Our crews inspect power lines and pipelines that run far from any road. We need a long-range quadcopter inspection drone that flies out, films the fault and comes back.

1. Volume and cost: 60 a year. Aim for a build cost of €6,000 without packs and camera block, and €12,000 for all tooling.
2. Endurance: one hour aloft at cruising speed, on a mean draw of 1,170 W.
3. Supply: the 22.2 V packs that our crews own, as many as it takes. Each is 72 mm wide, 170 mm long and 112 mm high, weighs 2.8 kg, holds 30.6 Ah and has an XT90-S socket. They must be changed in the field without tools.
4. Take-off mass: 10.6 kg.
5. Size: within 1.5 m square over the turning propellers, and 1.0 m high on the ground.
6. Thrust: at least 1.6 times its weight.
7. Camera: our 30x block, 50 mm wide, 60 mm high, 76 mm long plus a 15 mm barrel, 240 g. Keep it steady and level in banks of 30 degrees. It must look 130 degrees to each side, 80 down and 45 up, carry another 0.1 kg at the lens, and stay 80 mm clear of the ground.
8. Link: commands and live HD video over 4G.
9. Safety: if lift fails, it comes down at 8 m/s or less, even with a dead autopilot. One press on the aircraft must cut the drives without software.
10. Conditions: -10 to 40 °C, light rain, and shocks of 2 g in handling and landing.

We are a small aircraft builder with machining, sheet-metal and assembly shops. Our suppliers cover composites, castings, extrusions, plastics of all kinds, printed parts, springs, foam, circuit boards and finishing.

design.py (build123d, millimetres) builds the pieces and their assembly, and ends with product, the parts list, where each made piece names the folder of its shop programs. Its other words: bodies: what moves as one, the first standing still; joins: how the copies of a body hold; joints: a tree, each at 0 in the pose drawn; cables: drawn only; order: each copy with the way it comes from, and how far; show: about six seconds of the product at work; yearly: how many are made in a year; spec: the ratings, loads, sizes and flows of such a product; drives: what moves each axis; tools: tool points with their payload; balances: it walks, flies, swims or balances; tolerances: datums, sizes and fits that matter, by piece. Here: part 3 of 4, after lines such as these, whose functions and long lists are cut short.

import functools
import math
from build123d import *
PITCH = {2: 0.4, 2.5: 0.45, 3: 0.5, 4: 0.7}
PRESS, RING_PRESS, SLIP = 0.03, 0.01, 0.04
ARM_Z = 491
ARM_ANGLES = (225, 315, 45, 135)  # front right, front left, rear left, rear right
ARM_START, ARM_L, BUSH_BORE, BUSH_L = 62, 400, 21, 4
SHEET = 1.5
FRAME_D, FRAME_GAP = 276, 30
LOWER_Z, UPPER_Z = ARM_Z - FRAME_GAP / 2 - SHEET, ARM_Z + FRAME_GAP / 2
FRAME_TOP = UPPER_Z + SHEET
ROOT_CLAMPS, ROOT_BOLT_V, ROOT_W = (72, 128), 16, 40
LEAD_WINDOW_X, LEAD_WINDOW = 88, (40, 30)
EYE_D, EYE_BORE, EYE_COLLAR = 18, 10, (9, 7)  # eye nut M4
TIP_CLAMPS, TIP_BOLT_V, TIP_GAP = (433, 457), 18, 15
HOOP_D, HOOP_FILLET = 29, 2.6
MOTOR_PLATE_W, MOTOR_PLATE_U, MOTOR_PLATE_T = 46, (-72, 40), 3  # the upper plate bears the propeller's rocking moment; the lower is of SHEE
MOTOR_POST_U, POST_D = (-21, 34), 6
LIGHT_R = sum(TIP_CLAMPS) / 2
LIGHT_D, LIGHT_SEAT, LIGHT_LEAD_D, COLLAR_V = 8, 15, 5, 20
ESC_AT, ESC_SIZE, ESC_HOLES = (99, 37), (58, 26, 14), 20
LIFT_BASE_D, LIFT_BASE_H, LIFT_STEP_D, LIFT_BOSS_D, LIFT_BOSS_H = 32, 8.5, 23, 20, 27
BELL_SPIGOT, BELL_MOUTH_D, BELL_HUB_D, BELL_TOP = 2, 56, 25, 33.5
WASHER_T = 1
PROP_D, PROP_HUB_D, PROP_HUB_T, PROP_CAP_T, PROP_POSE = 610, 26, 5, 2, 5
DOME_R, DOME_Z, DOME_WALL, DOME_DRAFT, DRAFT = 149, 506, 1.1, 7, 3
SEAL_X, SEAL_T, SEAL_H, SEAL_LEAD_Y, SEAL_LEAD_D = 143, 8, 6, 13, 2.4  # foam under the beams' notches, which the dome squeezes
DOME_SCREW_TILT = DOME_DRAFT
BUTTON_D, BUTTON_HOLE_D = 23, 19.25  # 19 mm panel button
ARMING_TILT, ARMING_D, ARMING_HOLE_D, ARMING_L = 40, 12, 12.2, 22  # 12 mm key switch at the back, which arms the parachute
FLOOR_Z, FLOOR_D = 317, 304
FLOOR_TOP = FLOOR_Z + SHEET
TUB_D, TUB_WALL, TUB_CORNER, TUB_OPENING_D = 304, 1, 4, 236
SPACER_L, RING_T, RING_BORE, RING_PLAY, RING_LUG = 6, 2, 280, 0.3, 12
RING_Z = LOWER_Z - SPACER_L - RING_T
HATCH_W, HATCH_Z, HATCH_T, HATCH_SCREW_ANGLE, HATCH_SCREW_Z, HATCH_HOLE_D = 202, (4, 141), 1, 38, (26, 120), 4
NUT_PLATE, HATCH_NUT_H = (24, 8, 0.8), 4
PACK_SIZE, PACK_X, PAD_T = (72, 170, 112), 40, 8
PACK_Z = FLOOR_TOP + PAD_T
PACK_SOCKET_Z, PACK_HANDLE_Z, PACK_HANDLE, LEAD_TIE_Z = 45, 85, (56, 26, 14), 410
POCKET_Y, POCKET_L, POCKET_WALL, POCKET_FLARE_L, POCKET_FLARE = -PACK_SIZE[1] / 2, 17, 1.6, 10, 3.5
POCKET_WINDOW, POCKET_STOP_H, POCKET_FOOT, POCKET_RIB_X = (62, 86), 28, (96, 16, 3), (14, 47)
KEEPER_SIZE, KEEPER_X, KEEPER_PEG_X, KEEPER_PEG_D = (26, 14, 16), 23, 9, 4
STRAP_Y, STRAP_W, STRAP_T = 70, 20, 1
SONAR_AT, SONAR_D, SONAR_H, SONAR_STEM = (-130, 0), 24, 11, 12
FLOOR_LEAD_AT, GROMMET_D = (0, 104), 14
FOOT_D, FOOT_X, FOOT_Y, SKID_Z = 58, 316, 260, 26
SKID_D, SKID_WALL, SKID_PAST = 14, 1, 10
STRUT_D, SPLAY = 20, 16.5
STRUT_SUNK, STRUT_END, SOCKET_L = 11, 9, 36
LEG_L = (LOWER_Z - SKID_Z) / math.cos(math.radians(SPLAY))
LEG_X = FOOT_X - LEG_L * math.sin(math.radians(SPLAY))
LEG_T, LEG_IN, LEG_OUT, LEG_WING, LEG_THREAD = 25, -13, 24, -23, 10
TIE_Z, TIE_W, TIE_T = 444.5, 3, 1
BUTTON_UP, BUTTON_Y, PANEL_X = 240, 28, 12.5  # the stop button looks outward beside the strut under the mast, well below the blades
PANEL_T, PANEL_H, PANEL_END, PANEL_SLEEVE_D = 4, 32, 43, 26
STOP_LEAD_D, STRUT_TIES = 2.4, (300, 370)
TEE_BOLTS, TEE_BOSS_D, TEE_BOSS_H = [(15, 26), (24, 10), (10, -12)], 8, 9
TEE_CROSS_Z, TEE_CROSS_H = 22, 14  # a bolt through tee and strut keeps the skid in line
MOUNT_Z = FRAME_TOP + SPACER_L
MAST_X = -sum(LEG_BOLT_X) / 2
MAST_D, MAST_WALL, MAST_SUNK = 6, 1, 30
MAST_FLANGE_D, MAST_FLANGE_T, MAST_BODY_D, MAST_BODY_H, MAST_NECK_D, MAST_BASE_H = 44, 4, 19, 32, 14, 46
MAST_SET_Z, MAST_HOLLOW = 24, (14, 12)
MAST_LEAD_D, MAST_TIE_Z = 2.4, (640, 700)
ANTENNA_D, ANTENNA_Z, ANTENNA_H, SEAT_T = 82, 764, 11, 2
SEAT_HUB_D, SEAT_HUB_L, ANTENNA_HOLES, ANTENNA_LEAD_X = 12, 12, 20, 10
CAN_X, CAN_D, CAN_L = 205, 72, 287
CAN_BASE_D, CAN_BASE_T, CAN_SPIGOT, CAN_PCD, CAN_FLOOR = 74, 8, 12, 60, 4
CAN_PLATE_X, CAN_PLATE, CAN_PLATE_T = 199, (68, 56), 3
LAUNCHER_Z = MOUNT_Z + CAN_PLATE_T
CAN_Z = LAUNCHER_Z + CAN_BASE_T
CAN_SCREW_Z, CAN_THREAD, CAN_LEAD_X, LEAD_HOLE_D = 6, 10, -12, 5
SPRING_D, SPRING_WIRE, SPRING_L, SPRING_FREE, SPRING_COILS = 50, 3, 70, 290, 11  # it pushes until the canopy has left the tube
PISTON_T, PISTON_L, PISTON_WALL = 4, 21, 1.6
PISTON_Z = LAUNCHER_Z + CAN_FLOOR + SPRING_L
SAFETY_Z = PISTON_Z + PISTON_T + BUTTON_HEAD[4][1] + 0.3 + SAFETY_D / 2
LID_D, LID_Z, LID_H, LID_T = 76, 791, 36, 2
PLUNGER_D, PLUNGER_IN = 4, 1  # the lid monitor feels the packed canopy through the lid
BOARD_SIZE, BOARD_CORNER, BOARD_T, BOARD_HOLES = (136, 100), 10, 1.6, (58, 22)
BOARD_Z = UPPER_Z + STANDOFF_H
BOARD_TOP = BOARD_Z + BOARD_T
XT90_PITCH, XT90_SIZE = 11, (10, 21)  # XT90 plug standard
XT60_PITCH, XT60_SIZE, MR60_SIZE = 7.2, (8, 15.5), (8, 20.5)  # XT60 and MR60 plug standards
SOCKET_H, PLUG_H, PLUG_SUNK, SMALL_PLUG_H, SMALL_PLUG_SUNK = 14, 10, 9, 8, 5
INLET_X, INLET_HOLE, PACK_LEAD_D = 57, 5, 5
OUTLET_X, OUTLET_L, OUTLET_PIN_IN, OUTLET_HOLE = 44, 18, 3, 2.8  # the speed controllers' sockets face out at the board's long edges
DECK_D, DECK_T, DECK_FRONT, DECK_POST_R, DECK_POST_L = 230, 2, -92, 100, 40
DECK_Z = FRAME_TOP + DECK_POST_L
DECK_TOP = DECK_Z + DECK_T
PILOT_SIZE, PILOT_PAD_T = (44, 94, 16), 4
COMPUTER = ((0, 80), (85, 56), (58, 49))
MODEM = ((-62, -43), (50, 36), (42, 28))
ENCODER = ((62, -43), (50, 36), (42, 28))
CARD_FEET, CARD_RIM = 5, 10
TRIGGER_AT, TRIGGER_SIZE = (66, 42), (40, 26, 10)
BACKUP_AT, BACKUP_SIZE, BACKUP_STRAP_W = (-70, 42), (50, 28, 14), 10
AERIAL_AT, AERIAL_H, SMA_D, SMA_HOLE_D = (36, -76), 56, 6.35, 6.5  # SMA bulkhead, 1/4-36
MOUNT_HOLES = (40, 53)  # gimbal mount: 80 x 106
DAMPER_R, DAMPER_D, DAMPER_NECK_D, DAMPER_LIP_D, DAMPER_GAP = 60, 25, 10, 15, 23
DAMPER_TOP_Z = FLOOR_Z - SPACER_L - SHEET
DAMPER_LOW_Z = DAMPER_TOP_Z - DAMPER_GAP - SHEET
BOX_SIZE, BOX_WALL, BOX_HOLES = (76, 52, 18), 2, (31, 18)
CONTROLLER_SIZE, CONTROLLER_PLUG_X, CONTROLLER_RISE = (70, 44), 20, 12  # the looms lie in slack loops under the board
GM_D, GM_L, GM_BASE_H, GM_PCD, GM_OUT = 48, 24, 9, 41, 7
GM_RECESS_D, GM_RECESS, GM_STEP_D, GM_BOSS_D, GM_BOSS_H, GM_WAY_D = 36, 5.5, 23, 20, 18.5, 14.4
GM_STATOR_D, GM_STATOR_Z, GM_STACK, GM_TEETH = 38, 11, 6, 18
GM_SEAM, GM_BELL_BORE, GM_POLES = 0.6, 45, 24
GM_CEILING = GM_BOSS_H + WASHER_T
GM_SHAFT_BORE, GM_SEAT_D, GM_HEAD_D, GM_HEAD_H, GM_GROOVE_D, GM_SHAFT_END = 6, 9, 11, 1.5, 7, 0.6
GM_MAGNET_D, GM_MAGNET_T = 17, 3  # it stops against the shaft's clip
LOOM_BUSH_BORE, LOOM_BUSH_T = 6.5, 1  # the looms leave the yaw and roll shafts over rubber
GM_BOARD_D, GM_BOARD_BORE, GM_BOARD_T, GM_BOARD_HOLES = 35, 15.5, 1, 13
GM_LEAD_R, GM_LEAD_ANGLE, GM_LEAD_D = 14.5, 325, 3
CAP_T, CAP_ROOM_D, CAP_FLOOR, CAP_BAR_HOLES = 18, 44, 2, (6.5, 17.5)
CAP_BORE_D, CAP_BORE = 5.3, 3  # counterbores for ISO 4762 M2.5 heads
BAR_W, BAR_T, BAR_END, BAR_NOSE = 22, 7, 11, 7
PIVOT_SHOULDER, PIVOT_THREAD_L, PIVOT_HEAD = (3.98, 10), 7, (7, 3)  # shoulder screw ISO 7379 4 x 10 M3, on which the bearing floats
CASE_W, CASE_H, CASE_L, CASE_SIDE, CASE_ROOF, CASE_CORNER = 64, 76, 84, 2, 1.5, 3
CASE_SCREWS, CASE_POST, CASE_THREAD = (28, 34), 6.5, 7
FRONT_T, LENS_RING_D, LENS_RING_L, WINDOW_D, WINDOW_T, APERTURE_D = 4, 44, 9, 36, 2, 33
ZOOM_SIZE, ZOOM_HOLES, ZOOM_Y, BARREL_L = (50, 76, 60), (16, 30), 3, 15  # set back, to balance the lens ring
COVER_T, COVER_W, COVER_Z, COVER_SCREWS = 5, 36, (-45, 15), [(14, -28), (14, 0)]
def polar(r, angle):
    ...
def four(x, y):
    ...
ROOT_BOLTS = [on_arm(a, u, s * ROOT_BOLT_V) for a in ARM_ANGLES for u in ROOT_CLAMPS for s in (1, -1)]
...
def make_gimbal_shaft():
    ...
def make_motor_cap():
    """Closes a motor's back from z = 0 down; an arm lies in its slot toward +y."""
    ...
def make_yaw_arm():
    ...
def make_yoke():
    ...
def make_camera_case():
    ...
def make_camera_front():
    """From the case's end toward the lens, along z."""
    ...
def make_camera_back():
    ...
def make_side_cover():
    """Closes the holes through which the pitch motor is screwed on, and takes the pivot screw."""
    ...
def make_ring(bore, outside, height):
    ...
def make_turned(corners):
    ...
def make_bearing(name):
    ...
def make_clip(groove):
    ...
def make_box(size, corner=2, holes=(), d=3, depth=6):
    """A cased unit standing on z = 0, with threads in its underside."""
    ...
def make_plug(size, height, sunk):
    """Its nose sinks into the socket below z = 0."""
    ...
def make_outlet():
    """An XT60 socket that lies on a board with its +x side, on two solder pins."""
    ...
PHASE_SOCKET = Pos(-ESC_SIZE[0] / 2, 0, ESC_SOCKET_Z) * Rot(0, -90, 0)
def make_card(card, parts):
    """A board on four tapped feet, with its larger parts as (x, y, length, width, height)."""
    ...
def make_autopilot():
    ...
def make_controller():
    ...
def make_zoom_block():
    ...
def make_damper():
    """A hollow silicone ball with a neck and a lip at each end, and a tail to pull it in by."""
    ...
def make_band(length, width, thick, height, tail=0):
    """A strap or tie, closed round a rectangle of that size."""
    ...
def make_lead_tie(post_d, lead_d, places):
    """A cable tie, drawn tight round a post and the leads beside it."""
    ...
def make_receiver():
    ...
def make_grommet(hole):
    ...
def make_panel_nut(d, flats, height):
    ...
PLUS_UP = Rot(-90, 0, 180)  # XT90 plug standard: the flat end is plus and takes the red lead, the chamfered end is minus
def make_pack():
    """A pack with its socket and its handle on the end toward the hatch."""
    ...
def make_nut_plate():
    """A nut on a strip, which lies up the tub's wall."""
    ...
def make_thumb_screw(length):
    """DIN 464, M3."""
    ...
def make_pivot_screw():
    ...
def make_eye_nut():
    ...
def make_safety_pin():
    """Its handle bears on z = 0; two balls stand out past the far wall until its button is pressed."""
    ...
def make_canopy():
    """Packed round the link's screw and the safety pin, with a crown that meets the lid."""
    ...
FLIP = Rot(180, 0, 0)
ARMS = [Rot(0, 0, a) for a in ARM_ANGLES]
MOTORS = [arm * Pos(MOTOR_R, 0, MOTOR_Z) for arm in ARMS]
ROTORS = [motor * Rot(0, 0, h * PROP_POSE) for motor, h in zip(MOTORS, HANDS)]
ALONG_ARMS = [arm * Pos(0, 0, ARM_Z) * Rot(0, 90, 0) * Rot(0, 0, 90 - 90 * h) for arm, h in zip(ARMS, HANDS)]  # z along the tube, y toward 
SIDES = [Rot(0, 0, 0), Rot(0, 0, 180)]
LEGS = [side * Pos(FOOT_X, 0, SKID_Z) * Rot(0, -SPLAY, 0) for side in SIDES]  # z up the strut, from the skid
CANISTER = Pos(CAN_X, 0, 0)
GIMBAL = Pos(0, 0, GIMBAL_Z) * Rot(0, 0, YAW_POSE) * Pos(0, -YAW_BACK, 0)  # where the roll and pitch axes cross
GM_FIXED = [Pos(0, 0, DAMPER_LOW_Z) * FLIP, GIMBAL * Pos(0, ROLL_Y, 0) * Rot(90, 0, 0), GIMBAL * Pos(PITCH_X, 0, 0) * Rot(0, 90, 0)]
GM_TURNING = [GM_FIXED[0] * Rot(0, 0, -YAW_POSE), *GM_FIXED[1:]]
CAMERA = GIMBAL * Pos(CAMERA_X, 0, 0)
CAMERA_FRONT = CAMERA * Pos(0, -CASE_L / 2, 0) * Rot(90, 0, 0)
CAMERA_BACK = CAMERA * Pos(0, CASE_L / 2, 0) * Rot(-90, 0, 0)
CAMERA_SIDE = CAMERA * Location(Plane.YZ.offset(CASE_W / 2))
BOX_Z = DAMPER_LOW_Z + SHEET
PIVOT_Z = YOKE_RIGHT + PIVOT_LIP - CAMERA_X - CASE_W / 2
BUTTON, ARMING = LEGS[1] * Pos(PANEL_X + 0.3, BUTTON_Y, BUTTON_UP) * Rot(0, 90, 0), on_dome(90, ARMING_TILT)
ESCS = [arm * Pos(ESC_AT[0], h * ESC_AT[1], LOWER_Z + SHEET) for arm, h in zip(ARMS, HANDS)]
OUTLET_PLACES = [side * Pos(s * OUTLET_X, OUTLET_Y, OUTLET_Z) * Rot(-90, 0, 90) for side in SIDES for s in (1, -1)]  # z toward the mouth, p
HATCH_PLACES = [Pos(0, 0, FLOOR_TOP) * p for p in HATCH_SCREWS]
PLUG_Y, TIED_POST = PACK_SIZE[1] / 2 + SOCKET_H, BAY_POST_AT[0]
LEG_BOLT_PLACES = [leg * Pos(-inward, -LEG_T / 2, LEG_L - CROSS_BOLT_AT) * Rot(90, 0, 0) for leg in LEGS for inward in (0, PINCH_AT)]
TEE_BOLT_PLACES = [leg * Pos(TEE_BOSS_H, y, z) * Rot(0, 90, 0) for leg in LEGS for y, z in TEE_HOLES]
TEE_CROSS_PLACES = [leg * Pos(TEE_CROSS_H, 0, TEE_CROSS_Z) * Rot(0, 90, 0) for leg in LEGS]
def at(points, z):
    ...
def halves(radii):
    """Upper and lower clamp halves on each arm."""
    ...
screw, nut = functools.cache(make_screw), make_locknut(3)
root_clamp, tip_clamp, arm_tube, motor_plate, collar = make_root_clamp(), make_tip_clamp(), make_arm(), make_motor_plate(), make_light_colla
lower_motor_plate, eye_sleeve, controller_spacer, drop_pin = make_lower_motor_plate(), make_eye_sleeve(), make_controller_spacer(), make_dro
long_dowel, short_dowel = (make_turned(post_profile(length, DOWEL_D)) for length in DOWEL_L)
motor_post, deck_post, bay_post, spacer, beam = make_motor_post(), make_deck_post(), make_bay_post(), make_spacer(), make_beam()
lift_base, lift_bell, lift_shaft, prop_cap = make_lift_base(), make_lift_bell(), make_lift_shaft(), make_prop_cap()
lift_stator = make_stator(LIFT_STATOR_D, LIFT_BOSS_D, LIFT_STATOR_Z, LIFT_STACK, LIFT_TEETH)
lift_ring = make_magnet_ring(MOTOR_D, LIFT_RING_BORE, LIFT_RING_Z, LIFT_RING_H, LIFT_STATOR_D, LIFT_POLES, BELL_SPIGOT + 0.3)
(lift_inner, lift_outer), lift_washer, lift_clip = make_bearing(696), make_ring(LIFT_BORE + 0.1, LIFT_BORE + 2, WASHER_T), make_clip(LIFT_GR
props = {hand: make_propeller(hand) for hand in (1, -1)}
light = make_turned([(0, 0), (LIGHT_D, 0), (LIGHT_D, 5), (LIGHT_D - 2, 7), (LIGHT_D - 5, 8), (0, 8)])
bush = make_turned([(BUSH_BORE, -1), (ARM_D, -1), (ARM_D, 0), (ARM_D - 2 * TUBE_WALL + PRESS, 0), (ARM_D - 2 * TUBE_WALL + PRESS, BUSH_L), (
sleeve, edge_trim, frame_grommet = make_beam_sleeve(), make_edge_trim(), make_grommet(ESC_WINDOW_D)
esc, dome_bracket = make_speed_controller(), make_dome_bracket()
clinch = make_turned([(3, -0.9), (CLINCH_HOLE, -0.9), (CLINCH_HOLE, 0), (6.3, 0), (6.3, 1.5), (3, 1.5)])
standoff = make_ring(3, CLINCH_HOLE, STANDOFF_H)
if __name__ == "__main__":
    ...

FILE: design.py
    leg_bracket, strut, skid, tee, foot = make_leg_bracket(), make_strut(), make_skid(), make_tee(), make_foot()
    tie = make_band(LEG_OUT - LEG_IN, LEG_T, TIE_T, TIE_W, 16)
    pack, pad, hatch_nut = make_pack(), make_battery_pad(), make_nut_plate()
    keeper, thumb_screw, seal, eye = make_battery_keeper(), functools.cache(make_thumb_screw), make_dome_seal(), make_eye_nut()
    lead_tie, mast_tie = make_lead_tie(POST_D, PACK_LEAD_D, (PACK_LEAD_D / 2, -PACK_LEAD_D / 2)), make_lead_tie(MAST_D, MAST_LEAD_D, [0])
    strut_tie = make_lead_tie(STRUT_D, STOP_LEAD_D, [0])
    strap = make_band(PACK_SIZE[0], PACK_SIZE[2] + PAD_T + SHEET, STRAP_T, STRAP_W)
    plug, outlet = make_plug(XT90_SIZE, PLUG_H, PLUG_SUNK), make_outlet()
    power_plug, phase_plug = (make_plug(size, SMALL_PLUG_H, SMALL_PLUG_SUNK) for size in (XT60_SIZE, MR60_SIZE))
    aerial = make_turned([(0, -9), (SMA_D, -9), (SMA_D, 0), (10, 0), (10, 14), (8, AERIAL_H - 2), (5, AERIAL_H), (0, AERIAL_H)])
    aerial_nut, damper = make_panel_nut(SMA_D, 8, 2), make_damper()
    gm_base, gm_bell, gm_shaft, motor_cap, encoder_board = make_gimbal_base(), make_gimbal_bell(), make_gimbal_shaft(), make_motor_cap(), make_encoder_board()
    gm_stator = make_stator(GM_STATOR_D, GM_BOSS_D, GM_STATOR_Z, GM_STACK, GM_TEETH)
    gm_ring = make_magnet_ring(GM_BELL_BORE - SLIP, GM_BELL_BORE - 2.5, GM_STATOR_Z - 1, GM_CEILING - GM_STATOR_Z, GM_STATOR_D, GM_POLES, 1)
    (gm_inner, gm_outer), gm_washer, gm_clip = make_bearing(688), make_ring(GM_BORE + 0.1, GM_BORE + 2, WASHER_T), make_clip(GM_GROOVE_D)
    gm_magnet, (pivot_inner, pivot_outer) = make_ring(GM_BORE + SLIP, GM_MAGNET_D, GM_MAGNET_T), make_bearing(684)
    lead_sleeve, loom_bush = make_ring(GM_LEAD_D - 1, GM_LEAD_D + PRESS, GM_BASE_H - GM_RECESS), make_ring(LOOM_BUSH_BORE, GM_HEAD_D, LOOM_BUSH_T)
    lift_races, gm_races = (0, LIFT_BOSS_H - LIFT_RACE_W), (GM_RECESS, GM_BOSS_H - GM_RACE_W)
    tip_grip, button_seat = MOTOR_PLATE_T + TIP_GAP + SHEET, -PANEL_T - 0.3
    root_dowel, tip_dowel = (Pos(0, top, 0) * Rot(90, 0, 0) for top in (FRAME_GAP / 2 + SHEET, HOOP_D / 2))
    root_heads = [Pos(x, y, FRAME_TOP + SHEET * (math.hypot(x, y) > ROOT_CLAMPS[1])) for x, y in ROOT_BOLTS]
    spacers = at(MAST_BOLTS, FRAME_TOP) + at(CAN_BOLTS, FRAME_TOP + CAN_PLATE_T) + at(four(*MOUNT_HOLES), FLOOR_Z - SPACER_L) + at(BAY_POST_AT, RING_Z + RING_T)
    brackets = [on_dome(a, DOME_SCREW_TILT) for a in ARM_ANGLES]

    assembly = Compound(children=[
        Pos(0, 0, LOWER_Z) * make_lower_plate(),  # Lower plate-1
        Pos(0, 0, UPPER_Z) * make_upper_plate(),  # Upper plate-1
        *[p * root_clamp for p in halves(ROOT_CLAMPS)],  # Root clamp
        *[p * root_dowel * long_dowel for p in halves(ROOT_CLAMPS[:1])],  # Arm dowel
        *[p * root_dowel * short_dowel for p in halves(ROOT_CLAMPS[1:])],  # Clamp dowel
        *[p * screw("cap", 3, 40) for p in root_heads],  # Root bolt
        *[p * FLIP * nut for p in at(ROOT_BOLTS, LOWER_Z)],  # Root nut
        *[p * Pos(0, 0, ARM_START) * arm_tube for p in ALONG_ARMS[:2]],  # Front arm
        *[p * Pos(0, 0, ARM_START) * arm_tube for p in ALONG_ARMS[2:]],  # Rear arm
        *[p * end * bush for p in ALONG_ARMS for end in (Pos(0, 0, ARM_START), Pos(0, 0, ARM_START + ARM_L) * FLIP)],  # Arm bush
        *[p * Pos(0, 0, ARM_Z) * beam for p in SIDES],  # Beam
        *[p * screw("cap", 3, 40) for p in at(BEAM_BOLTS, FRAME_TOP)],  # Beam bolt
        *[p * FLIP * nut for p in at(BEAM_BOLTS, LOWER_Z)],  # Beam nut
        *[p * q * sleeve for p in SIDES for q in at(SLEEVES, LOWER_Z + SHEET)],  # Beam sleeve
        *[p * eye_sleeve for p in at(EYES, LOWER_Z + SHEET)],  # Eye sleeve
        *[p * eye for p in at(EYES, FRAME_TOP)],  # Bridle eye
        *[p * FLIP * screw("button", 4, 40) for p in at(EYES, LOWER_Z)],  # Eye bolt
        *[p * Pos(LEAD_WINDOW_X, 0, z) * edge_trim for z in (LOWER_Z, UPPER_Z) for p in SIDES],  # Edge trim
        *[p * frame_grommet for p in at(ESC_WINDOWS, UPPER_Z)],  # Frame grommet
        *[p * esc for p in ESCS],  # Speed controller
        *[p * PHASE_SOCKET * phase_plug for p in ESCS],  # Motor plug
        *[p * FLIP * screw("button", 3, 6) for p in at(ESC_SCREWS, LOWER_Z)],  # Controller screw

        *[p * tip_clamp for p in halves(TIP_CLAMPS)],  # Tip clamp
        *[p * tip_dowel * short_dowel for p in halves(TIP_CLAMPS[:1])[::2]],  # Tip dowel
        *[m * Pos(0, 0, -MOTOR_PLATE_T) * motor_plate for m in MOTORS],  # Motor plate
        *[m * Pos(0, 0, -tip_grip) * lower_motor_plate for m in MOTORS],  # Lower motor plate
        *[m * p * screw("cap", 3, 25) for m in MOTORS for p in at(TIP_BOLTS, 0)],  # Tip bolt
        *[m * p * FLIP * nut for m in MOTORS for p in at(TIP_BOLTS, -tip_grip)],  # Tip nut
        *[m * p * motor_post for m in MOTORS for p in at(MOTOR_POSTS, -MOTOR_PLATE_T - TIP_GAP)],  # Motor post
        *[m * p * screw("cap", 3, 8) for m in MOTORS for p in at(MOTOR_POSTS, 0) + [q * FLIP for q in at(MOTOR_POSTS, -tip_grip)]],  # Post screw
        *[p * Pos(0, 0, LIGHT_R) * collar for p in ALONG_ARMS],  # Light collar
        *[p * Pos(0, LIGHT_SEAT, LIGHT_R) * Rot(-90, 0, 0) * light for p in ALONG_ARMS[::3]],  # Green light
        *[p * Pos(0, LIGHT_SEAT, LIGHT_R) * Rot(-90, 0, 0) * light for p in ALONG_ARMS[1:3]],  # Red light

        *[m * lift_base for m in MOTORS],  # Lift motor base
        *[m * p * FLIP * screw("cap", 3, 8) for m in MOTORS for p in at(MOTOR_HOLES, -MOTOR_PLATE_T)],  # Motor screw
        *[m * lift_stator for m in MOTORS],  # Lift stator
        *[m * Pos(0, 0, z) * lift_outer for m in MOTORS for z in lift_races],  # Lift bearing outer
        *[r * Pos(0, 0, z) * lift_inner for r in ROTORS for z in lift_races],  # Lift bearing inner
        *[r * lift_bell for r in ROTORS],  # Lift bell
        *[r * lift_ring for r in ROTORS],  # Lift magnet ring
        *[r * lift_shaft for r in ROTORS],  # Lift shaft
        *[r * Pos(0, 0, z) * lift_washer for r in ROTORS for z in (-WASHER_T, LIFT_BOSS_H)],  # Lift washer
        *[r * Pos(0, 0, LIFT_CLIP_Z) * lift_clip for r in ROTORS],  # Lift clip
        *[r * Pos(0, 0, BELL_TOP + PROP_HUB_T / 2) * props[1] for r in ROTORS[::2]],  # Propeller CCW
        *[r * Pos(0, 0, BELL_TOP + PROP_HUB_T / 2) * props[-1] for r in ROTORS[1::2]],  # Propeller CW
        *[r * Pos(0, 0, BELL_TOP + PROP_HUB_T) * prop_cap for r in ROTORS],  # Propeller cap
        *[r * p * screw("cap", 3, 12) for r in ROTORS for p in at(PROP_HOLES, BELL_TOP + PROP_HUB_T + PROP_CAP_T)],  # Propeller screw

        Pos(0, 0, DOME_Z) * make_dome(),  # Dome-1
        *[p * Pos(0, 0, FRAME_TOP) * dome_bracket for p in ARMS],  # Dome bracket
        *[p * Pos(0, 0, BRACKET_FACE - DOME_R - SHEET) * FLIP * clinch for p in brackets],  # Clinch nut
        *[p * screw("button", 3, 6) for p in brackets],  # Dome screw
        BUTTON * make_turned([(0, -24), (16, -24), (16, -14), (19, -14), (19, -0.3), (BUTTON_D, -0.3), (BUTTON_D, 1), (BUTTON_D - 3, 2.2), (16.5, 2.2), (16.5, 1), (15.5, 1), (15.5, 2.6), (0, 3)]),  # Stop button-1
        BUTTON * Pos(0, 0, button_seat) * FLIP * make_panel_nut(19, 22, 3),  # Button nut-1

        ARMING * make_turned([(0, -ARMING_L), (10, -ARMING_L), (10, -12), (ARMING_D, -12), (ARMING_D, -0.1), (15, -0.1), (15, 1), (13, 2.5), (7, 2.5), (7, 1), (0, 1)]),  # Arming switch-1
        ARMING * Pos(0, 0, -DOME_WALL - 0.3) * FLIP * make_panel_nut(ARMING_D, 15, 3),  # Arming nut-1
        *[p * Pos(SEAL_X, 0, FRAME_TOP) * Location(Plane.YZ) * seal for p in SIDES],  # Dome seal

        Pos(0, 0, FLOOR_TOP) * make_tub(),  # Tub-1
        Pos(0, 0, FLOOR_Z) * make_floor(),  # Floor-1
        Pos(0, 0, FLOOR_TOP) * make_hatch(),  # Hatch-1
        *[p * Pos(0, 0, -TUB_WALL - 0.05) * FLIP * hatch_nut for p in HATCH_PLACES],  # Hatch nut
        *[p * Pos(0, 0, HATCH_T) * thumb_screw(6) for p in HATCH_PLACES],  # Hatch screw
        Pos(0, 0, RING_Z) * make_tub_ring(),  # Tub ring-1
        *[p * bay_post for p in at(BAY_POST_AT, FLOOR_TOP)],  # Bay post
        *[p * screw("cap", 3, 16) for p in at(BAY_POST_AT, LOWER_Z + SHEET)],  # Bay screw
        *[Pos(s * TIED_POST[0], TIED_POST[1], LEAD_TIE_Z) * side * lead_tie for s, side in zip((1, -1), SIDES)],  # Lead tie
        *[p * FLIP * screw("cap", 3, 8) for p in at(BAY_POST_AT, FLOOR_Z)],  # Floor screw
        *[Pos(s * PACK_X, 0, FLOOR_TOP) * pad for s in (1, -1)],  # Battery pad
        *[Pos(s * PACK_X, 0, PACK_Z) * pack for s in (1, -1)],  # Battery
        *[Pos(s * PACK_X, PLUG_Y, PACK_Z + PACK_SOCKET_Z) * PLUS_UP * plug for s in (1, -1)],  # Battery plug
        *[p * Rot(90, 0, 0) * strap for p in at(four(PACK_X, STRAP_Y)[:2], (FLOOR_Z + PACK_Z + PACK_SIZE[2]) / 2)],  # Battery strap
        Pos(0, POCKET_Y, FLOOR_TOP) * make_battery_pocket(),  # Battery pocket-1
        *[p * FLIP * screw("button", 3, 10) for p in at(POCKET_BOLTS, FLOOR_Z)],  # Pocket bolt
        *[p * nut for p in at(POCKET_BOLTS, FLOOR_TOP + POCKET_FOOT[2])],  # Pocket nut
        *[p * keeper for p in at(KEEPERS, FLOOR_TOP)],  # Battery keeper
        *[p * thumb_screw(20) for p in at(KEEPERS, FLOOR_TOP + KEEPER_SIZE[2])],  # Keeper screw
        *[p * FLIP * clinch for p in at(KEEPERS, FLOOR_Z)],  # Keeper nut
        Pos(*SONAR_AT, FLOOR_Z) * make_turned([(0, 2 - SONAR_H), (SONAR_D - 9, 2 - SONAR_H), (SONAR_D - 8, -SONAR_H), (SONAR_D - 5, -SONAR_H), (SONAR_D, 4 - SONAR_H), (SONAR_D, 0), (SONAR_STEM, 0), (SONAR_STEM, 12), (0, 12)]),  # Altimeter-1
        Pos(*SONAR_AT, FLOOR_TOP + TUB_WALL) * make_panel_nut(SONAR_STEM, 15, 3),  # Altimeter nut-1
        Pos(*FLOOR_LEAD_AT, FLOOR_Z) * make_grommet(GROMMET_D),  # Grommet-1

        *[p * Pos(LEG_X, 0, LOWER_Z) * leg_bracket for p in SIDES],  # Leg bracket
        *[p * screw("cap", 3, 45) for p in at(LEG_BOLTS, FRAME_TOP + CAN_PLATE_T)],  # Leg bolt
        *[p * screw("cap", 3, 50) for p in at(MAST_BOLTS, MOUNT_Z + MAST_FLANGE_T)],  # Mast bolt
        *[p * Pos(0, 0, LEG_L - STRUT_SUNK) * FLIP * strut for p in LEGS],  # Strut
        *[p * screw("cap", 3, 30) for p in LEG_BOLT_PLACES],  # Strut bolt
        *[p * Pos(0, 0, -LEG_T) * FLIP * nut for p in LEG_BOLT_PLACES],  # Strut nut
        *[p * turn * tee for p in LEGS for turn in SIDES],  # Tee half
        *[p * screw("cap", 3, 25) for p in TEE_BOLT_PLACES],  # Tee bolt
        *[p * Pos(0, 0, -2 * TEE_BOSS_H) * FLIP * nut for p in TEE_BOLT_PLACES],  # Tee nut
        *[p * screw("cap", 3, 35) for p in TEE_CROSS_PLACES],  # Tee cross bolt
        *[p * Pos(0, 0, -2 * TEE_CROSS_H) * FLIP * nut for p in TEE_CROSS_PLACES],  # Tee cross nut
        *[p * Pos(0, FOOT_Y + SKID_PAST, 0) * Rot(90, 0, 0) * skid for p in LEGS],  # Skid
        *[Location(Plane((x, y, SKID_Z), x_dir=(0, 0, -1), z_dir=(0, -y, 0))) * foot for x, y in four(FOOT_X, FOOT_Y)],  # Foot
        *[p * Pos(LEG_X + (LEG_IN + LEG_OUT) / 2, 0, TIE_Z + TIE_W / 2) * tie for p in SIDES],  # Cable tie
        LEGS[1] * Pos(0, 0, BUTTON_UP) * make_button_panel(),  # Button panel-1
        *[LEGS[1] * Pos(0, 0, up) * strut_tie for up in STRUT_TIES],  # Strut tie

        *[p * spacer for p in spacers],  # Spacer
        Pos(MAST_X, 0, MOUNT_Z) * make_mast_base(),  # Mast base-1
        Pos(MAST_X, 0, MOUNT_Z + MAST_BASE_H - MAST_SUNK) * make_mast(),  # Mast-1
        Pos(MAST_X, MAST_D / 2 + 6, MOUNT_Z + MAST_SET_Z) * Rot(-90, 0, 0) * screw("set", 3, 6),  # Mast set screw-1
        *[Pos(MAST_X, 0, z) * SIDES[1] * mast_tie for z in MAST_TIE_Z],  # Mast tie
        Pos(MAST_X, 0, ANTENNA_Z) * make_antenna_seat(),  # Antenna seat-1
        Pos(MAST_X, 0, ANTENNA_Z) * make_receiver(),  # Satellite receiver-1
        *[Pos(MAST_X + s * ANTENNA_HOLES, 0, ANTENNA_Z - SEAT_T) * FLIP * screw("cap", 2.5, 6) for s in (1, -1)],  # Receiver screw

        CANISTER * Pos(0, 0, LAUNCHER_Z) * make_launcher_base(),  # Launcher base-1
        Pos(0, 0, FRAME_TOP) * make_launcher_plate(),  # Launcher plate-1
        *[p * FLIP * screw("cap", 3, 16) for p in at(CAN_BOLTS, FRAME_TOP)],  # Launcher screw
        CANISTER * Pos(0, 0, CAN_Z) * make_canister(),  # Canister-1
        *[CANISTER * p * screw("button", 3, 8) for p in radial(CAN_D / 2, CAN_Z + CAN_SCREW_Z)],  # Canister screw
        CANISTER * Pos(0, 0, LAUNCHER_Z + CAN_FLOOR) * make_spring(),  # Launch spring-1
        CANISTER * Pos(0, 0, LAUNCHER_Z + CAN_FLOOR) * make_turned([(0, 9), (4, 9), (4, 0), (9, 0), (9, 14), (14, 16), (14, 40), (7, 42), (7, SPRING_L), (4, SPRING_L), (4, SPRING_L - 9), (0, SPRING_L - 9)]),  # Fuse link-1
        *[CANISTER * p * screw("button", 4, 10) for p in (Pos(0, 0, LAUNCHER_Z) * FLIP, Pos(0, 0, PISTON_Z + PISTON_T))],  # Link screw
        CANISTER * Pos(0, 0, PISTON_Z) * make_piston(),  # Piston-1
        CANISTER * Pos(0, CAN_D / 2, SAFETY_Z) * Rot(-90, 0, 0) * make_safety_pin(),  # Safety pin-1
        CANISTER * Pos(0, 0, PISTON_Z + PISTON_T) * make_canopy(),  # Canopy-1
        CANISTER * Pos(0, 0, LID_Z) * make_lid(),  # Launcher lid-1
        CANISTER * Pos(0, 0, LID_Z + LID_H) * make_turned([(0, -LID_T - PLUNGER_IN), (PLUNGER_D, -LID_T - PLUNGER_IN), (PLUNGER_D, 0), (58, 0), (58, 3), (52, 5), (10, 5), (8, 10), (0, 10)]),  # Lid monitor-1

        *[p * standoff for p in at(four(*BOARD_HOLES), UPPER_Z)],  # Board standoff
        Pos(0, 0, BOARD_Z) * make_power_board(),  # Power board-1
        *[p * outlet for p in OUTLET_PLACES],  # Controller socket
        *[p * Pos(0, 0, OUTLET_L) * power_plug for p in OUTLET_PLACES],  # Controller plug
        *[p * screw("button", 3, 6) for p in at(four(*BOARD_HOLES), BOARD_TOP)],  # Board screw
        *[p * deck_post for p in at(DECK_POST_AT, FRAME_TOP)],  # Deck post
        *[p * screw("button", 3, 8) for p in [q * FLIP for q in at(DECK_POST_AT, UPPER_Z)] + at(DECK_POST_AT, DECK_TOP)],  # Deck screw
        Pos(0, 0, DECK_Z) * make_deck(),  # Deck-1
        Pos(0, 0, DECK_TOP) * make_pilot_pad(),  # Autopilot pad-1
        Pos(0, 0, DECK_TOP + PILOT_PAD_T) * make_autopilot(),  # Autopilot-1
        Pos(*COMPUTER[0], DECK_TOP) * make_card(COMPUTER, [(0, 0, 28, 28, 7), (34, 10, 17, 14, 14), (34, -10, 17, 14, 14), (-34, 0, 16, 20, 12), (0, -24, 50, 5, 8)]),  # Computer-1
        Pos(*MODEM[0], DECK_TOP) * make_card(MODEM, [(0, 0, 32, 29, 3), (20, 0, 9, 12, 5)]),  # Modem-1
        Pos(*ENCODER[0], DECK_TOP) * make_card(ENCODER, [(0, 0, 22, 22, 6), (-20, 0, 9, 14, 6), (20, 0, 9, 14, 6)]),  # Video encoder-1
        *[p * FLIP * screw("button", 2.5, 6) for p in at(CARD_SCREWS, DECK_Z)],  # Card screw
        Pos(*TRIGGER_AT, DECK_TOP) * make_box(TRIGGER_SIZE),  # Parachute trigger-1
        Pos(*BACKUP_AT, DECK_TOP) * make_box(BACKUP_SIZE, 4),  # Backup battery-1
        Pos(*BACKUP_AT, (DECK_Z + DECK_TOP + BACKUP_SIZE[2]) / 2) * Rot(0, 90, 0) * make_band(BACKUP_SIZE[2] + DECK_T, BACKUP_SIZE[1], STRAP_T, BACKUP_STRAP_W),  # Backup strap-1
        *[p * aerial for p in at(AERIALS, DECK_TOP)],  # LTE antenna
        *[p * FLIP * aerial_nut for p in at(AERIALS, DECK_Z)],  # Antenna nut

        Pos(0, 0, DAMPER_TOP_Z) * make_upper_damper_plate(),  # Upper damper plate-1
        *[p * screw("button", 3, 14) for p in at(four(*MOUNT_HOLES), FLOOR_TOP)],  # Mount bolt
        *[p * FLIP * nut for p in at(four(*MOUNT_HOLES), DAMPER_TOP_Z)],  # Mount nut
        *[p * damper for p in at(DAMPERS, DAMPER_TOP_Z - DAMPER_GAP / 2)],  # Damper
        Pos(0, 0, DAMPER_LOW_Z) * make_lower_damper_plate(),  # Lower damper plate-1
        *[p * drop_pin for p in at(DROP_PINS, DAMPER_TOP_Z)],  # Drop pin
        *[p * screw("button", 3, 8) for p in at(DROP_PINS, DAMPER_TOP_Z + SHEET)],  # Drop pin screw
        *[p * controller_spacer for p in at(four(*BOX_HOLES), BOX_Z)],  # Controller spacer
        Pos(0, 0, BOX_Z + CONTROLLER_RISE) * make_controller(),  # Gimbal controller-1
        Pos(0, 0, BOX_Z) * make_controller_cover(),  # Controller cover-1
        *[p * screw("button", 3, 25) for p in at(four(*BOX_HOLES), BOX_Z + BOX_SIZE[2])],  # Cover bolt
        *[p * FLIP * nut for p in at(four(*BOX_HOLES), DAMPER_LOW_Z)],  # Cover nut
        *[p * screw("cap", 2.5, 8) for p in at(GM_HOLES, BOX_Z)],  # Yaw motor screw

        GM_FIXED[0] * make_yaw_base(),  # Yaw motor base-1
        *[m * gm_base for m in GM_FIXED[1:]],  # Gimbal motor base
        *[m * gm_stator for m in GM_FIXED],  # Gimbal stator
        *[m * Pos(0, 0, z) * gm_outer for m in GM_FIXED for z in gm_races],  # Gimbal bearing outer
        *[m * Pos(0, 0, GM_RECESS) * Rot(0, 180, 0) * encoder_board for m in GM_FIXED],  # Encoder board
        *[m * Pos(*polar(GM_LEAD_R, GM_LEAD_ANGLE), GM_RECESS) * lead_sleeve for m in GM_FIXED],  # Lead sleeve
        *[m * p * FLIP * screw("cap", 2, 4) for m in GM_FIXED for p in at(GM_BOARD_SCREWS, GM_RECESS - GM_BOARD_T)],  # Encoder screw
        *[m * Pos(0, 0, z) * gm_inner for m in GM_TURNING for z in gm_races],  # Gimbal bearing inner
        *[m * gm_bell for m in GM_TURNING],  # Gimbal bell
        *[m * gm_ring for m in GM_TURNING],  # Gimbal magnet ring
        *[m * gm_shaft for m in GM_TURNING],  # Gimbal shaft
        *[m * Pos(0, 0, z) * gm_washer for m in GM_TURNING for z in (GM_WASHER_Z, GM_BOSS_H)],  # Gimbal washer
        *[m * Pos(0, 0, GM_CLIP_Z) * gm_clip for m in GM_TURNING],  # Gimbal clip
        *[m * Pos(0, 0, GM_SHAFT_END) * gm_magnet for m in GM_TURNING],  # Encoder magnet

        GIMBAL * make_yaw_arm(),  # Yaw arm-1
        GIMBAL * make_yoke(),  # Yoke-1
        *[m * p * screw("sunk", 2.5, 10) for m in GM_TURNING[:2] for p in at(GM_OUT_HOLES, GM_L + BAR_T)],  # Bell screw
        *[m * Pos(0, 0, GM_L + GM_HEAD_H) * loom_bush for m in GM_TURNING[:2]],  # Loom bush
        *[m * motor_cap for m in GM_FIXED[1:]],  # Motor cap
        *[m * p * FLIP * screw("cap", 2.5, 20) for m in GM_FIXED[1:] for p in at(GM_HOLES, CAP_BORE - CAP_T)],  # Cap screw
        *[m * p * FLIP * screw("cap", 2.5, 14) for m in GM_FIXED[1:] for p in at(BAR_HOLES, CAP_BORE - CAP_T)],  # Bar screw
        CAMERA_SIDE * Pos(0, 0, PIVOT_Z) * pivot_outer,  # Pivot bearing outer-1
        CAMERA_SIDE * Pos(0, 0, PIVOT_Z) * pivot_inner,  # Pivot bearing inner-1
        CAMERA_SIDE * Pos(0, 0, COVER_T) * make_pivot_screw(),  # Pivot screw-1

        CAMERA * make_camera_case(),  # Camera case-1
        *[GM_TURNING[2] * p * screw("cap", 2.5, 6) for p in at(GM_OUT_HOLES, GM_L + CASE_SIDE)],  # Pitch screw
        CAMERA * make_zoom_block(),  # Zoom block-1
        *[CAMERA * p * FLIP * screw("cap", 2, 5) for p in at(ZOOM_SCREWS, -CASE_H / 2)],  # Zoom screw
        CAMERA * Pos(0, 0, CASE_ROOF - CASE_H / 2 + ZOOM_SIZE[2]) * make_box((18, 22, 4), 1),  # Inertial sensor-1
        CAMERA_FRONT * make_camera_front(),  # Camera front-1
        CAMERA_FRONT * Pos(0, 0, FRONT_T + LENS_RING_L - WINDOW_T - 1) * make_turned([(0, 0), (WINDOW_D, 0), (WINDOW_D, WINDOW_T), (0, WINDOW_T)]),  # Window-1
        *[CAMERA_FRONT * p * screw("sunk", 2, 10) for p in at(four(*CASE_SCREWS), FRONT_T)],  # Front screw
        CAMERA_BACK * make_camera_back(),  # Camera back-1
        *[CAMERA_BACK * p * screw("cap", 2, 6) for p in at(four(*CASE_SCREWS), SHEET)],  # Back screw
        CAMERA_SIDE * make_side_cover(),  # Side cover-1
        *[CAMERA_SIDE * p * screw("sunk", 2, 8) for p in at(COVER_HOLES, COVER_T)],  # Side screw
    ])

# ================================================================ the product
def one(name, k=0):
    return f"{name}-{k + 1}"


def some(name, count, k=0):
    """The k-th set of so many copies."""
    return [one(name, k * count + i) for i in range(count)]


def spot(place, *point):
    return [round(v, 3) for v in (place * Pos(*point)).position]


def way(place, *direction):
    return [round(v, 5) for v in (place * Pos(*direction)).position - place.position]


def put(copies, source=None, travel=30, **more):
    return {"put": [copies] if isinstance(copies, str) else copies, **({"from": source, "travel": travel} if source else {}), **more}


def cable(d, finish, *stretches):
    """A lead along straight runs with round bends; each stretch is (body, place, corner, corner, ...)."""
    corners = [(body, Vector(spot(place, *p))) for body, place, *points in stretches for p in points]
    runs = [(b[1] - a[1]).normalized() for a, b in zip(corners, corners[1:])]
    through = [(*corners[0], runs[0])]
    for (body, p), before, after in zip(corners[1:], runs, runs[1:]):
        reach = BEND * d * math.tan(math.radians(before.get_angle(after)) / 2)
        through += [(body, p - before * reach, before), (body, p + after * reach, after)] if reach > 0.05 else [(body, p, after)]
    through.append((*corners[-1], runs[-1]))
    return {"d": d, "finish": finish, "through": [[body, [round(v, 2) for v in p], [round(v, 4) for v in t]] for body, p, t in through]}


def made(folder, material, finish, **more):
    return {"folder": folder, "material": material, "finish": finish, **more}


def bought(name, finish=None, material=None, grams=None, **more):
    return {"bought": name, **{k: v for k, v in (("finish", finish), ("material", material), ("grams", grams)) if v}, **more}


def threads(d, points, z0, z1, male=False, pitch=None):
    return [{"male": male, "d": d, "pitch": pitch or PITCH[d], "from": [x, y, z0], "to": [x, y, z1]} for x, y in points]


def card_threads(card):
    return threads(2.5, four(card[2][0] / 2, card[2][1] / 2), 0, CARD_FEET)


BEND = 3.3  # a cable's bend radius, in diameters
WORLD, ABOVE, BELOW, CENTRE = Location(), [0, 0, 1], [0, 0, -1], [(0, 0)]
AL, AL_HARD, AL_SOFT, STAINLESS, POM = "aluminium 6061-T6", "aluminium 7075-T6", "aluminium 5052-H32", "stainless steel 303", "acetal (POM)"
BLACK, CARBON, GREY, NYLON, STEEL = "#1b1b1d anodised", "#262628 anodised", "#4a4c50 anodised", "#1e1e20 plastic", "blackened steel"
BLACK_LEAD, RED_LEAD = "black rubber", "#b81c22 plastic"
ARM_TUBES = some("Front arm", 2) + some("Rear arm", 2)
LIGHTS = ["Green light-1", "Red light-1", "Red light-2", "Green light-2"]
PROPS = ["Propeller CCW-1", "Propeller CW-1", "Propeller CCW-2", "Propeller CW-2"]
GIMBAL_AXES = ("yaw", "roll", "pitch")
BASES = {"Lift": some("Lift motor base", 4), "Gimbal": ["Yaw motor base-1", *some("Gimbal motor base", 2)]}
ROOT_DOWELLED = [(one("Root clamp", 4 * k + 2 * i + half), one(name, 2 * k + half)) for k in range(4) for i, name in enumerate(("Arm dowel", "Clamp dowel")) for half in (0, 1)]
TIP_DOWELLED = [(one("Tip clamp", 4 * k), one("Tip dowel", k)) for k in range(4)]
LIFT_MOTOR = "frameless brushless outrunner motor 5512, 24 slots, 28 poles, 250 rpm/V, 22.2 V 900 W"
GIMBAL_MOTOR = "frameless brushless gimbal motor 3806, 18 slots, 24 poles, 12 V 10 W"

# Screws in tapped metal go in with medium threadlocker; all loose nuts are locknuts.
SCREWS = {
    "ISO4762 M3x40": ["Root bolt", "Beam bolt"], "ISO4762 M3x45": ["Leg bolt"], "ISO4762 M3x50": ["Mast bolt"], "ISO4762 M3x35": ["Tee cross bolt"], "ISO4762 M3x30": ["Strut bolt"], "ISO4762 M3x25": ["Tip bolt", "Tee bolt"],
    "ISO4762 M3x16": ["Launcher screw", "Bay screw"], "ISO4762 M3x12": ["Propeller screw"], "ISO4762 M3x8": ["Post screw", "Floor screw", "Motor screw"],
    "ISO7380 M3x6": ["Controller screw", "Dome screw", "Board screw"], "ISO7380 M3x8": ["Canister screw", "Deck screw", "Drop pin screw"], "ISO7380 M3x10": ["Pocket bolt"], "ISO7380 M3x14": ["Mount bolt"], "ISO7380 M3x25": ["Cover bolt"],
    "ISO7380 M4x10": ["Link screw"], "ISO7380 M4x40": ["Eye bolt"], "ISO7380 M2.5x6": ["Card screw"], "ISO4026 M3x6": ["Mast set screw"],
    "ISO4762 M2.5x6": ["Receiver screw", "Pitch screw"], "ISO4762 M2.5x8": ["Yaw motor screw"], "ISO4762 M2.5x14": ["Bar screw"], "ISO4762 M2.5x20": ["Cap screw"], "ISO10642 M2.5x10": ["Bell screw"],
    "ISO4762 M2x4": ["Encoder screw"], "ISO4762 M2x5": ["Zoom screw"], "ISO4762 M2x6": ["Back screw"], "ISO10642 M2x8": ["Side screw"], "ISO10642 M2x10": ["Front screw"],
    "ISO10511 M3": ["Root nut", "Beam nut", "Tip nut", "Strut nut", "Tee nut", "Tee cross nut", "Pocket nut", "Mount nut", "Cover nut"],
}

PIECES = {
    "Lower plate": made("lower_plate", AL_HARD, CARBON), "Upper plate": made("upper_plate", AL_HARD, CARBON), "Motor plate": made("motor_plate", AL_HARD, CARBON), "Floor": made("floor", AL_HARD, CARBON),
    "Lower motor plate": made("lower_motor_plate", AL_HARD, CARBON), "Eye sleeve": made("eye_sleeve", AL, "aluminium"), "Dome seal": made("dome_seal", "foam", "black foam"),
    "Root clamp": made("root_clamp", AL, BLACK), "Tip clamp": made("tip_clamp", AL, BLACK), "Beam": made("beam", AL, BLACK), "Beam sleeve": made("beam_sleeve", AL, "aluminium"), "Light collar": made("light_collar", "PA12", NYLON),
    "Front arm": made("arm", AL_HARD, "#f2700c anodised"), "Rear arm": made("arm", AL_HARD, CARBON),
    "Motor post": made("motor_post", AL, BLACK), "Deck post": made("deck_post", AL, BLACK), "Bay post": made("bay_post", AL, BLACK), "Spacer": made("spacer", AL, BLACK),
    "Lift motor base": made("lift_base", AL, BLACK), "Lift bell": made("lift_bell", AL_HARD, BLACK), "Lift shaft": made("lift_shaft", "stainless steel 420", "stainless steel"), "Propeller cap": made("prop_cap", AL, BLACK),
    "Dome": made("dome", "ASA", "#f1f0f2 plastic"), "Dome bracket": made("dome_bracket", AL_SOFT, "aluminium"), "Tub": made("tub", "ASA", "#1f1f22 plastic"), "Hatch": made("hatch", "ASA", "#1f1f22 plastic"),
    "Tub ring": made("tub_ring", "phenolic laminate", "#2c2c2c plastic"), "Battery pad": made("battery_pad", "foam", "black foam"),
    "Battery pocket": made("battery_pocket", "PA12", NYLON), "Battery keeper": made("battery_keeper", "PA12", NYLON),
    "Leg bracket": made("leg_bracket", AL, BLACK), "Strut": made("strut", AL_HARD, "#38383a anodised"), "Skid": made("skid", AL_HARD, "aluminium"), "Tee half": made("tee", "PA12", NYLON), "Button panel": made("button_panel", "PA12", NYLON), "Foot": made("foot", "foam", "#22231f foam"),
    "Mast base": made("mast_base", AL, BLACK), "Mast": made("mast", AL_HARD, CARBON), "Antenna seat": made("antenna_seat", "PA12", "#c9c6c0 plastic"),
    "Launcher base": made("launcher_base", POM, NYLON), "Launcher plate": made("launcher_plate", AL_HARD, BLACK), "Canister": made("canister", AL_HARD, CARBON), "Piston": made("piston", POM, NYLON), "Launcher lid": made("lid", "PA12", NYLON),
    "Launch spring": made("spring", "stainless steel 304", "stainless steel"),
    "Deck": made("deck", "phenolic laminate", "#2c2c2c plastic"), "Autopilot pad": made("pilot_pad", "foam", "black foam"),
    "Power board": made("power_board", "FR4", "green"), "Encoder board": made("encoder_board", "FR4", "green"),
    "Upper damper plate": made("upper_damper_plate", AL_HARD, CARBON), "Lower damper plate": made("lower_damper_plate", AL_HARD, CARBON), "Controller cover": made("controller_cover", "PA12", NYLON),
    "Drop pin": made("drop_pin", AL, BLACK), "Controller spacer": made("controller_spacer", AL, BLACK), "Yaw motor base": made("yaw_base", AL, BLACK),
    "Gimbal motor base": made("gimbal_base", AL, BLACK), "Gimbal bell": made("gimbal_bell", AL, BLACK), "Gimbal shaft": made("gimbal_shaft", STAINLESS, "stainless steel"), "Motor cap": made("motor_cap", AL, BLACK),
    "Yaw arm": made("yaw_arm", AL, "#303134 anodised"), "Yoke": made("yoke", AL, GREY),
    "Camera case": made("camera_case", "aluminium 6063-T6", GREY), "Camera front": made("camera_front", AL, GREY), "Camera back": made("camera_back", AL, GREY), "Side cover": made("side_cover", AL, GREY),

    **{name: bought(size, STEEL) for size, names in SCREWS.items() for name in names},
    "Clinch nut": bought("CLINCH M3"), "Board standoff": bought("STANDOFF M3x8"), "Keeper nut": bought("CLINCH M3"), "Lift clip": bought("DIN6799 5"), "Gimbal clip": bought("DIN6799 7"),
    "Arm dowel": bought("ISO2338 3x6"), "Clamp dowel": bought("ISO2338 3x4"), "Tip dowel": bought("ISO2338 3x4"),
    "Pivot screw": bought("shoulder screw ISO 7379 4 x 10 M3", STEEL, "steel", 2.2, threads=threads(3, CENTRE, 0, -PIVOT_THREAD_L, True)),
    **{name: bought(f"knurled thumb screw DIN 464 M3 x {length}", BLACK, "aluminium", grams, threads=threads(3, CENTRE, 0, -length, True)) for name, length, grams in (("Hatch screw", 6, 1.2), ("Keeper screw", 20, 1.5))},
    "Bridle eye": bought("eye nut M4", "stainless steel", "stainless steel", 7, threads=threads(4, CENTRE, 0, EYE_COLLAR[1] + 1.5)),
    "Safety pin": bought("ball-lock pin 5 x 75 with a red aluminium handle", "#b81c22 anodised", "stainless steel", 17),
    **{f"{name} bearing {ring}": bought(f"BEARING {size}") for name, size in (("Lift", 696), ("Gimbal", 688), ("Pivot", 684)) for ring in ("inner", "outer")},
    "Lift washer": bought("shim ring 6 x 8 x 1", "steel", "steel", 0.2), "Gimbal washer": bought("shim ring 8 x 10 x 1", "steel", "steel", 0.3),
    "Edge trim": bought("rubber edge trim for 1.5 sheet", "black rubber", "rubber", 1), "Frame grommet": bought("rubber grommet 26 x 22", "black rubber", "rubber", 1.5),
    "Hatch nut": bought("bonded nut plate M3, 24 x 8", "stainless steel", "stainless steel", 1.6, threads=threads(3, CENTRE, 0, HATCH_NUT_H)),
    "Lead tie": bought("cable tie 3 mm", NYLON, "PA6", 0.3), "Mast tie": bought("cable tie 3 mm", NYLON, "PA6", 0.2), "Strut tie": bought("cable tie 3 mm", NYLON, "PA6", 0.3), "Lead sleeve": bought("silicone sleeve 3 x 2", "black rubber", "silicone", 0.05),
    "Loom bush": bought("self-adhesive rubber ring 11 x 6.5 x 1", "black rubber", "rubber", 0.1),
    "Lift stator": bought(LIFT_MOTOR, "copper", "steel", 148),
    "Lift magnet ring": bought(LIFT_MOTOR, "#1b1b1d paint", "steel", 67),
    "Propeller CCW": bought("carbon propeller 24 x 7.9 inch, anticlockwise", "#3c3c3e plastic", "carbon fibre", 52),
    "Propeller CW": bought("carbon propeller 24 x 7.9 inch, clockwise", "#3c3c3e plastic", "carbon fibre", 52),
    "Speed controller": bought("potted brushless speed controller 6S 60 A with MR60 motor socket and plugged 12 V light output", BLACK, "aluminium", 36, threads=threads(3, [(ESC_HOLES, 0), (-ESC_HOLES, 0)], 0, 6)),
    "Green light": bought("LED position light 12 V 0.5 W, green", "#1f7a4a plastic", "PC", 1), "Red light": bought("LED position light 12 V 0.5 W, red", "#8e1620 plastic", "PC", 1),
    "Motor plug": bought("MR60 three-pole plug, 60 A", "#e8c21a plastic", "PA6", 3),
    "Controller socket": bought("XT60PW board socket, 60 A", "#e8c21a plastic", "PA6", 3.5), "Controller plug": bought("XT60 plug, 60 A", "#e8c21a plastic", "PA6", 3),
    "Arming switch": bought("key switch 12 mm, IP65, 28 V 4 A", "stainless steel", "stainless steel", 10, threads=threads(ARMING_D, CENTRE, -0.1, -12, True, 1)),
    "Arming nut": bought("plastic panel nut M12 x 1", NYLON, "PA6", 1, threads=threads(ARMING_D, CENTRE, 0, 3, pitch=1)),
    "Stop button": bought("latching push button 19 mm with moulded-in lead, normally closed, IP67 front and back, 30 V 2 A", "stainless steel", "stainless steel", 16, threads=threads(19, CENTRE, -0.3, -14, True, 1)),
    "Button nut": bought("panel nut M19 x 1", "nickel", "brass", 3, threads=threads(19, CENTRE, 0, 3, pitch=1)),
    "Battery": bought("lithium-polymer battery pack 6S 22.2 V 30.6 Ah in a hard case, with handle, protection, thermistor and XT90-S anti-spark socket", "#27518f plastic", "PVC", 2800),
    "Battery strap": bought("hook-and-loop battery strap 20 mm", "black fabric", "fabric", 6),
    "Battery plug": bought("XT90 plug, 90 A", "#e8c21a plastic", "PA6", 8),
    "Altimeter": bought("ultrasonic range sensor M12, 5 V 0.1 W", "#6b6a64 plastic", "ABS", 12, threads=threads(12, CENTRE, 0, 12, True, 1)),
    "Altimeter nut": bought("plastic panel nut M12 x 1", NYLON, "PA6", 1, threads=threads(12, CENTRE, 0, 3, pitch=1)),
    "Arm bush": bought("rubber cable bush for tube 25", "black rubber", "rubber", 0.6), "Backup strap": bought("hook-and-loop strap 10 mm", "black fabric", "fabric", 1),
    "Grommet": bought("rubber grommet 14 x 10", "black rubber", "rubber", 1), "Cable tie": bought("cable tie 3 mm", "#eeeeea plastic", "PA6", 1),
    "Satellite receiver": bought("four-system satellite receiver with compass, 5 V 0.5 W", "#3a3836 plastic", "ABS", 36, threads=threads(2.5, [(ANTENNA_HOLES, 0), (-ANTENNA_HOLES, 0)], 0, 5)),
    "Fuse link": bought("fuse release link M4, 7.4 V 4 A, holds 300 N", "#a33a22 plastic", "PA6", 10, threads=threads(4, CENTRE, 0, 9) + threads(4, CENTRE, SPRING_L, SPRING_L - 9)),
    "Canopy": bought("packed ripstop parachute 1.8 m", "#e2571b fabric", "fabric", 150), "Lid monitor": bought("plunger switch with pull-apart plug, 5 V", "#e6b4b4 plastic", "PC", 8),
    "Autopilot": bought("32-bit autopilot with inertial sensors, barometer and two supply inputs, 5 V 2.5 W", "#2a2a2c plastic", "ABS", 70),

    "Computer": bought("single-board computer 85 x 56, 5 V 1.8 W", "#1f6b3a plastic", "FR4", 42, threads=card_threads(COMPUTER)),
    "Modem": bought("LTE modem board, 5 V 1.5 W", "#1f4f7a plastic", "FR4", 18, threads=card_threads(MODEM)),
    "Video encoder": bought("HDMI video encoder board, 5 V 2 W", "#1f6b3a plastic", "FR4", 18, threads=card_threads(ENCODER)),
    "Parachute trigger": bought("parachute trigger unit with its own fall sensor, 7.4 V, with charger from 5 V and motor cut-off contact", "#8e1620 plastic", "ABS", 12), "Backup battery": bought("backup battery 2S 7.4 V 450 mAh with protection and thermistor", "#8d9096 plastic", "PVC", 28),
    "LTE antenna": bought("LTE stub antenna with SMA bulkhead", NYLON, "ABS", 6, threads=threads(SMA_D, CENTRE, 0, -9, True, 0.7)),
    "Antenna nut": bought("SMA bulkhead nut 1/4-36", "brass", "brass", 0.5, threads=threads(SMA_D, CENTRE, 0, 2, pitch=0.7)),
    "Damper": bought("silicone damper ball 25 mm", "black rubber", "silicone", 5), "Gimbal controller": bought("three-axis gimbal controller board with camera and HDMI pass-through, 12 V 3 x 1.5 A", "#1f6b3a plastic", "FR4", 16),
    "Gimbal stator": bought(GIMBAL_MOTOR, "copper", "steel", 34),
    "Gimbal magnet ring": bought(GIMBAL_MOTOR, "steel", "steel", 21), "Encoder magnet": bought("diametral ring magnet 17 x 8 x 3, N50H", "nickel", "steel", 4),
    "Zoom block": bought("Full HD 30x zoom camera block, 12 V 3 W", "#101512 plastic", "ABS", 240, threads=threads(2, ZOOM_SCREWS, CASE_ROOF - CASE_H / 2, CASE_ROOF - CASE_H / 2 + 5)),
    "Inertial sensor": bought("inertial sensor board, 5 V 0.05 W", "#1f6b3a plastic", "FR4", 2), "Window": bought("coated glass window 36 x 2", "#0b130f glass", "glass", 5),
}


def gimbal_fixed(k):
    return [BASES["Gimbal"][k], one("Gimbal stator", k), one("Encoder board", k), one("Lead sleeve", k), *some("Gimbal bearing outer", 2, k), *some("Encoder screw", 2, k)]


def gimbal_turning(k):
    return [*[one(n, k) for n in ("Gimbal bell", "Gimbal magnet ring", "Gimbal shaft", "Gimbal clip", "Encoder magnet")], *some("Gimbal bearing inner", 2, k), *some("Gimbal washer", 2, k)]


BODIES = {
    "frame": ["Lower plate-1"],
    **{f"rotor {k + 1}": [PROPS[k], *[one(n, k) for n in ("Lift bell", "Lift magnet ring", "Lift shaft", "Lift clip", "Propeller cap")],
                          *[c for n in ("Lift bearing inner", "Lift washer", "Propeller screw") for c in some(n, 2, k)]] for k in range(4)},
    "yaw link": ["Yaw arm-1", "Loom bush-1", "Motor cap-1", *gimbal_turning(0), *gimbal_fixed(1), *some("Bell screw", 4), *some("Cap screw", 4), *some("Bar screw", 2)],
    "roll link": ["Yoke-1", "Loom bush-2", "Motor cap-2", "Pivot bearing outer-1", *gimbal_turning(1), *gimbal_fixed(2), *some("Bell screw", 4, 1), *some("Cap screw", 4, 1), *some("Bar screw", 2, 1)],
    "camera": [*[one(n) for n in ("Camera case", "Camera front", "Camera back", "Side cover", "Window", "Zoom block", "Inertial sensor", "Pivot screw", "Pivot bearing inner")], *gimbal_turning(2),
               *[c for n in ("Pitch screw", "Zoom screw", "Front screw", "Back screw", "Side screw") for c in some(n, 4)]],
}


def motor_joins(kind, k):
    base, bell, shaft = BASES[kind][k], one(f"{kind} bell", k), one(f"{kind} shaft", k)
    return [[one(f"{kind} stator", k), base, "glue"], [one(f"{kind} magnet ring", k), bell, "glue"], [shaft, bell, "press"],
            *[[ring, base, "press"] for ring in some(f"{kind} bearing outer", 2, k)],  # a light press with retaining compound
            *[[ring, shaft, "press"] for ring in some(f"{kind} bearing inner", 2, k)]]  # a push fit between shims, which are picked to take out the end play


JOINS = [
    *[j for k in range(4) for j in motor_joins("Lift", k)], *[j for k in range(3) for j in motor_joins("Gimbal", k)],
    *[[one("Encoder magnet", k), one("Gimbal shaft", k), "glue"] for k in range(3)], *[[one("Lead sleeve", k), BASES["Gimbal"][k], "press"] for k in range(3)],
    *[[LIGHTS[k], one("Light collar", k), "glue"] for k in range(4)], *[[one("Light collar", k), ARM_TUBES[k], "glue"] for k in range(4)],
    *[[c, ARM_TUBES[k], "press"] for k in range(4) for c in some("Arm bush", 2, k)],
    *[[one("Clinch nut", k), one("Dome bracket", k), "press"] for k in range(4)], *[[dowel, clamp, "press"] for clamp, dowel in ROOT_DOWELLED + TIP_DOWELLED],
    *[[c, "Upper plate-1", "press"] for c in some("Board standoff", 4)], *[[c, "Floor-1", "press"] for c in some("Keeper nut", 2)],  # both of the hardened kind, for hard sheet
    *[[one("Leg bracket", k), one("Strut", k), "clamp"] for k in range(2)], *[[one("Cable tie", k), one("Leg bracket", k), "tie"] for k in range(2)],
    ["Button panel-1", "Strut-2", "glue"], *[[c, "Strut-2", "tie"] for c in some("Strut tie", 2)],
    *[[half, one("Strut", k), "clamp"] for k in range(2) for half in some("Tee half", 2, k)],
    *[[one("Foot", k), one("Skid", x < 0), "glue"] for k, (x, _) in enumerate(four(1, 1))],
    *[[one("Battery pad", k), "Floor-1", "glue"] for k in range(2)], *[[one("Battery strap", k), one("Battery", k), "tie"] for k in range(2)],
    *[[one(plug, k), one(socket, k), "press"] for plug, socket, count in (("Battery plug", "Battery", 2), ("Controller plug", "Controller socket", 4), ("Motor plug", "Speed controller", 4))
      for k in range(count)],  # held by their sprung contacts and pulled by hand
    *[[c, "Power board-1", "solder"] for c in some("Controller socket", 4)], *[[c, "Upper plate-1", "glue"] for c in some("Dome seal", 2)], *[[c, "Mast-1", "tie"] for c in some("Mast tie", 2)],
    ["Tub-1", "Floor-1", "glue"], *[[c, "Tub-1", "glue"] for c in some("Hatch nut", 4)], ["Lead tie-1", "Bay post-1", "tie"], ["Lead tie-2", "Bay post-3", "tie"],
    *[[c, one("Beam", k), "glue"] for k in range(2) for c in [*some("Beam sleeve", len(SLEEVES), k), one("Eye sleeve", k)]],
    *[[c, plate, "snap"] for k, plate in enumerate(("Lower plate-1", "Upper plate-1")) for c in some("Edge trim", 2, k)], *[[c, "Upper plate-1", "snap"] for c in some("Frame grommet", 4)],
    *[[c, plate, "snap"] for c in some("Damper", 4) for plate in ("Upper damper plate-1", "Lower damper plate-1")], ["Grommet-1", "Floor-1", "snap"],  # the gimbal floats on its dampers, which have no joint here
    ["Antenna seat-1", "Mast-1", "glue"], ["Launcher lid-1", "Canister-1", "snap"], ["Lid monitor-1", "Launcher lid-1", "glue"],  # lid, canopy and piston fly out when the link is fired, and have no joint here
    ["Autopilot pad-1", "Deck-1", "glue"], ["Autopilot-1", "Autopilot pad-1", "glue"], ["Parachute trigger-1", "Deck-1", "glue"], ["Backup strap-1", "Backup battery-1", "tie"],  # the glue is adhesive tape
    ["Window-1", "Camera front-1", "glue"], ["Inertial sensor-1", "Zoom block-1", "glue"],
    ["Pivot bearing outer-1", "Yoke-1", "press"], *[[one("Loom bush", k), one("Gimbal shaft", k), "glue"] for k in range(2)], ["Safety pin-1", "Canister-1", "snap"],
]
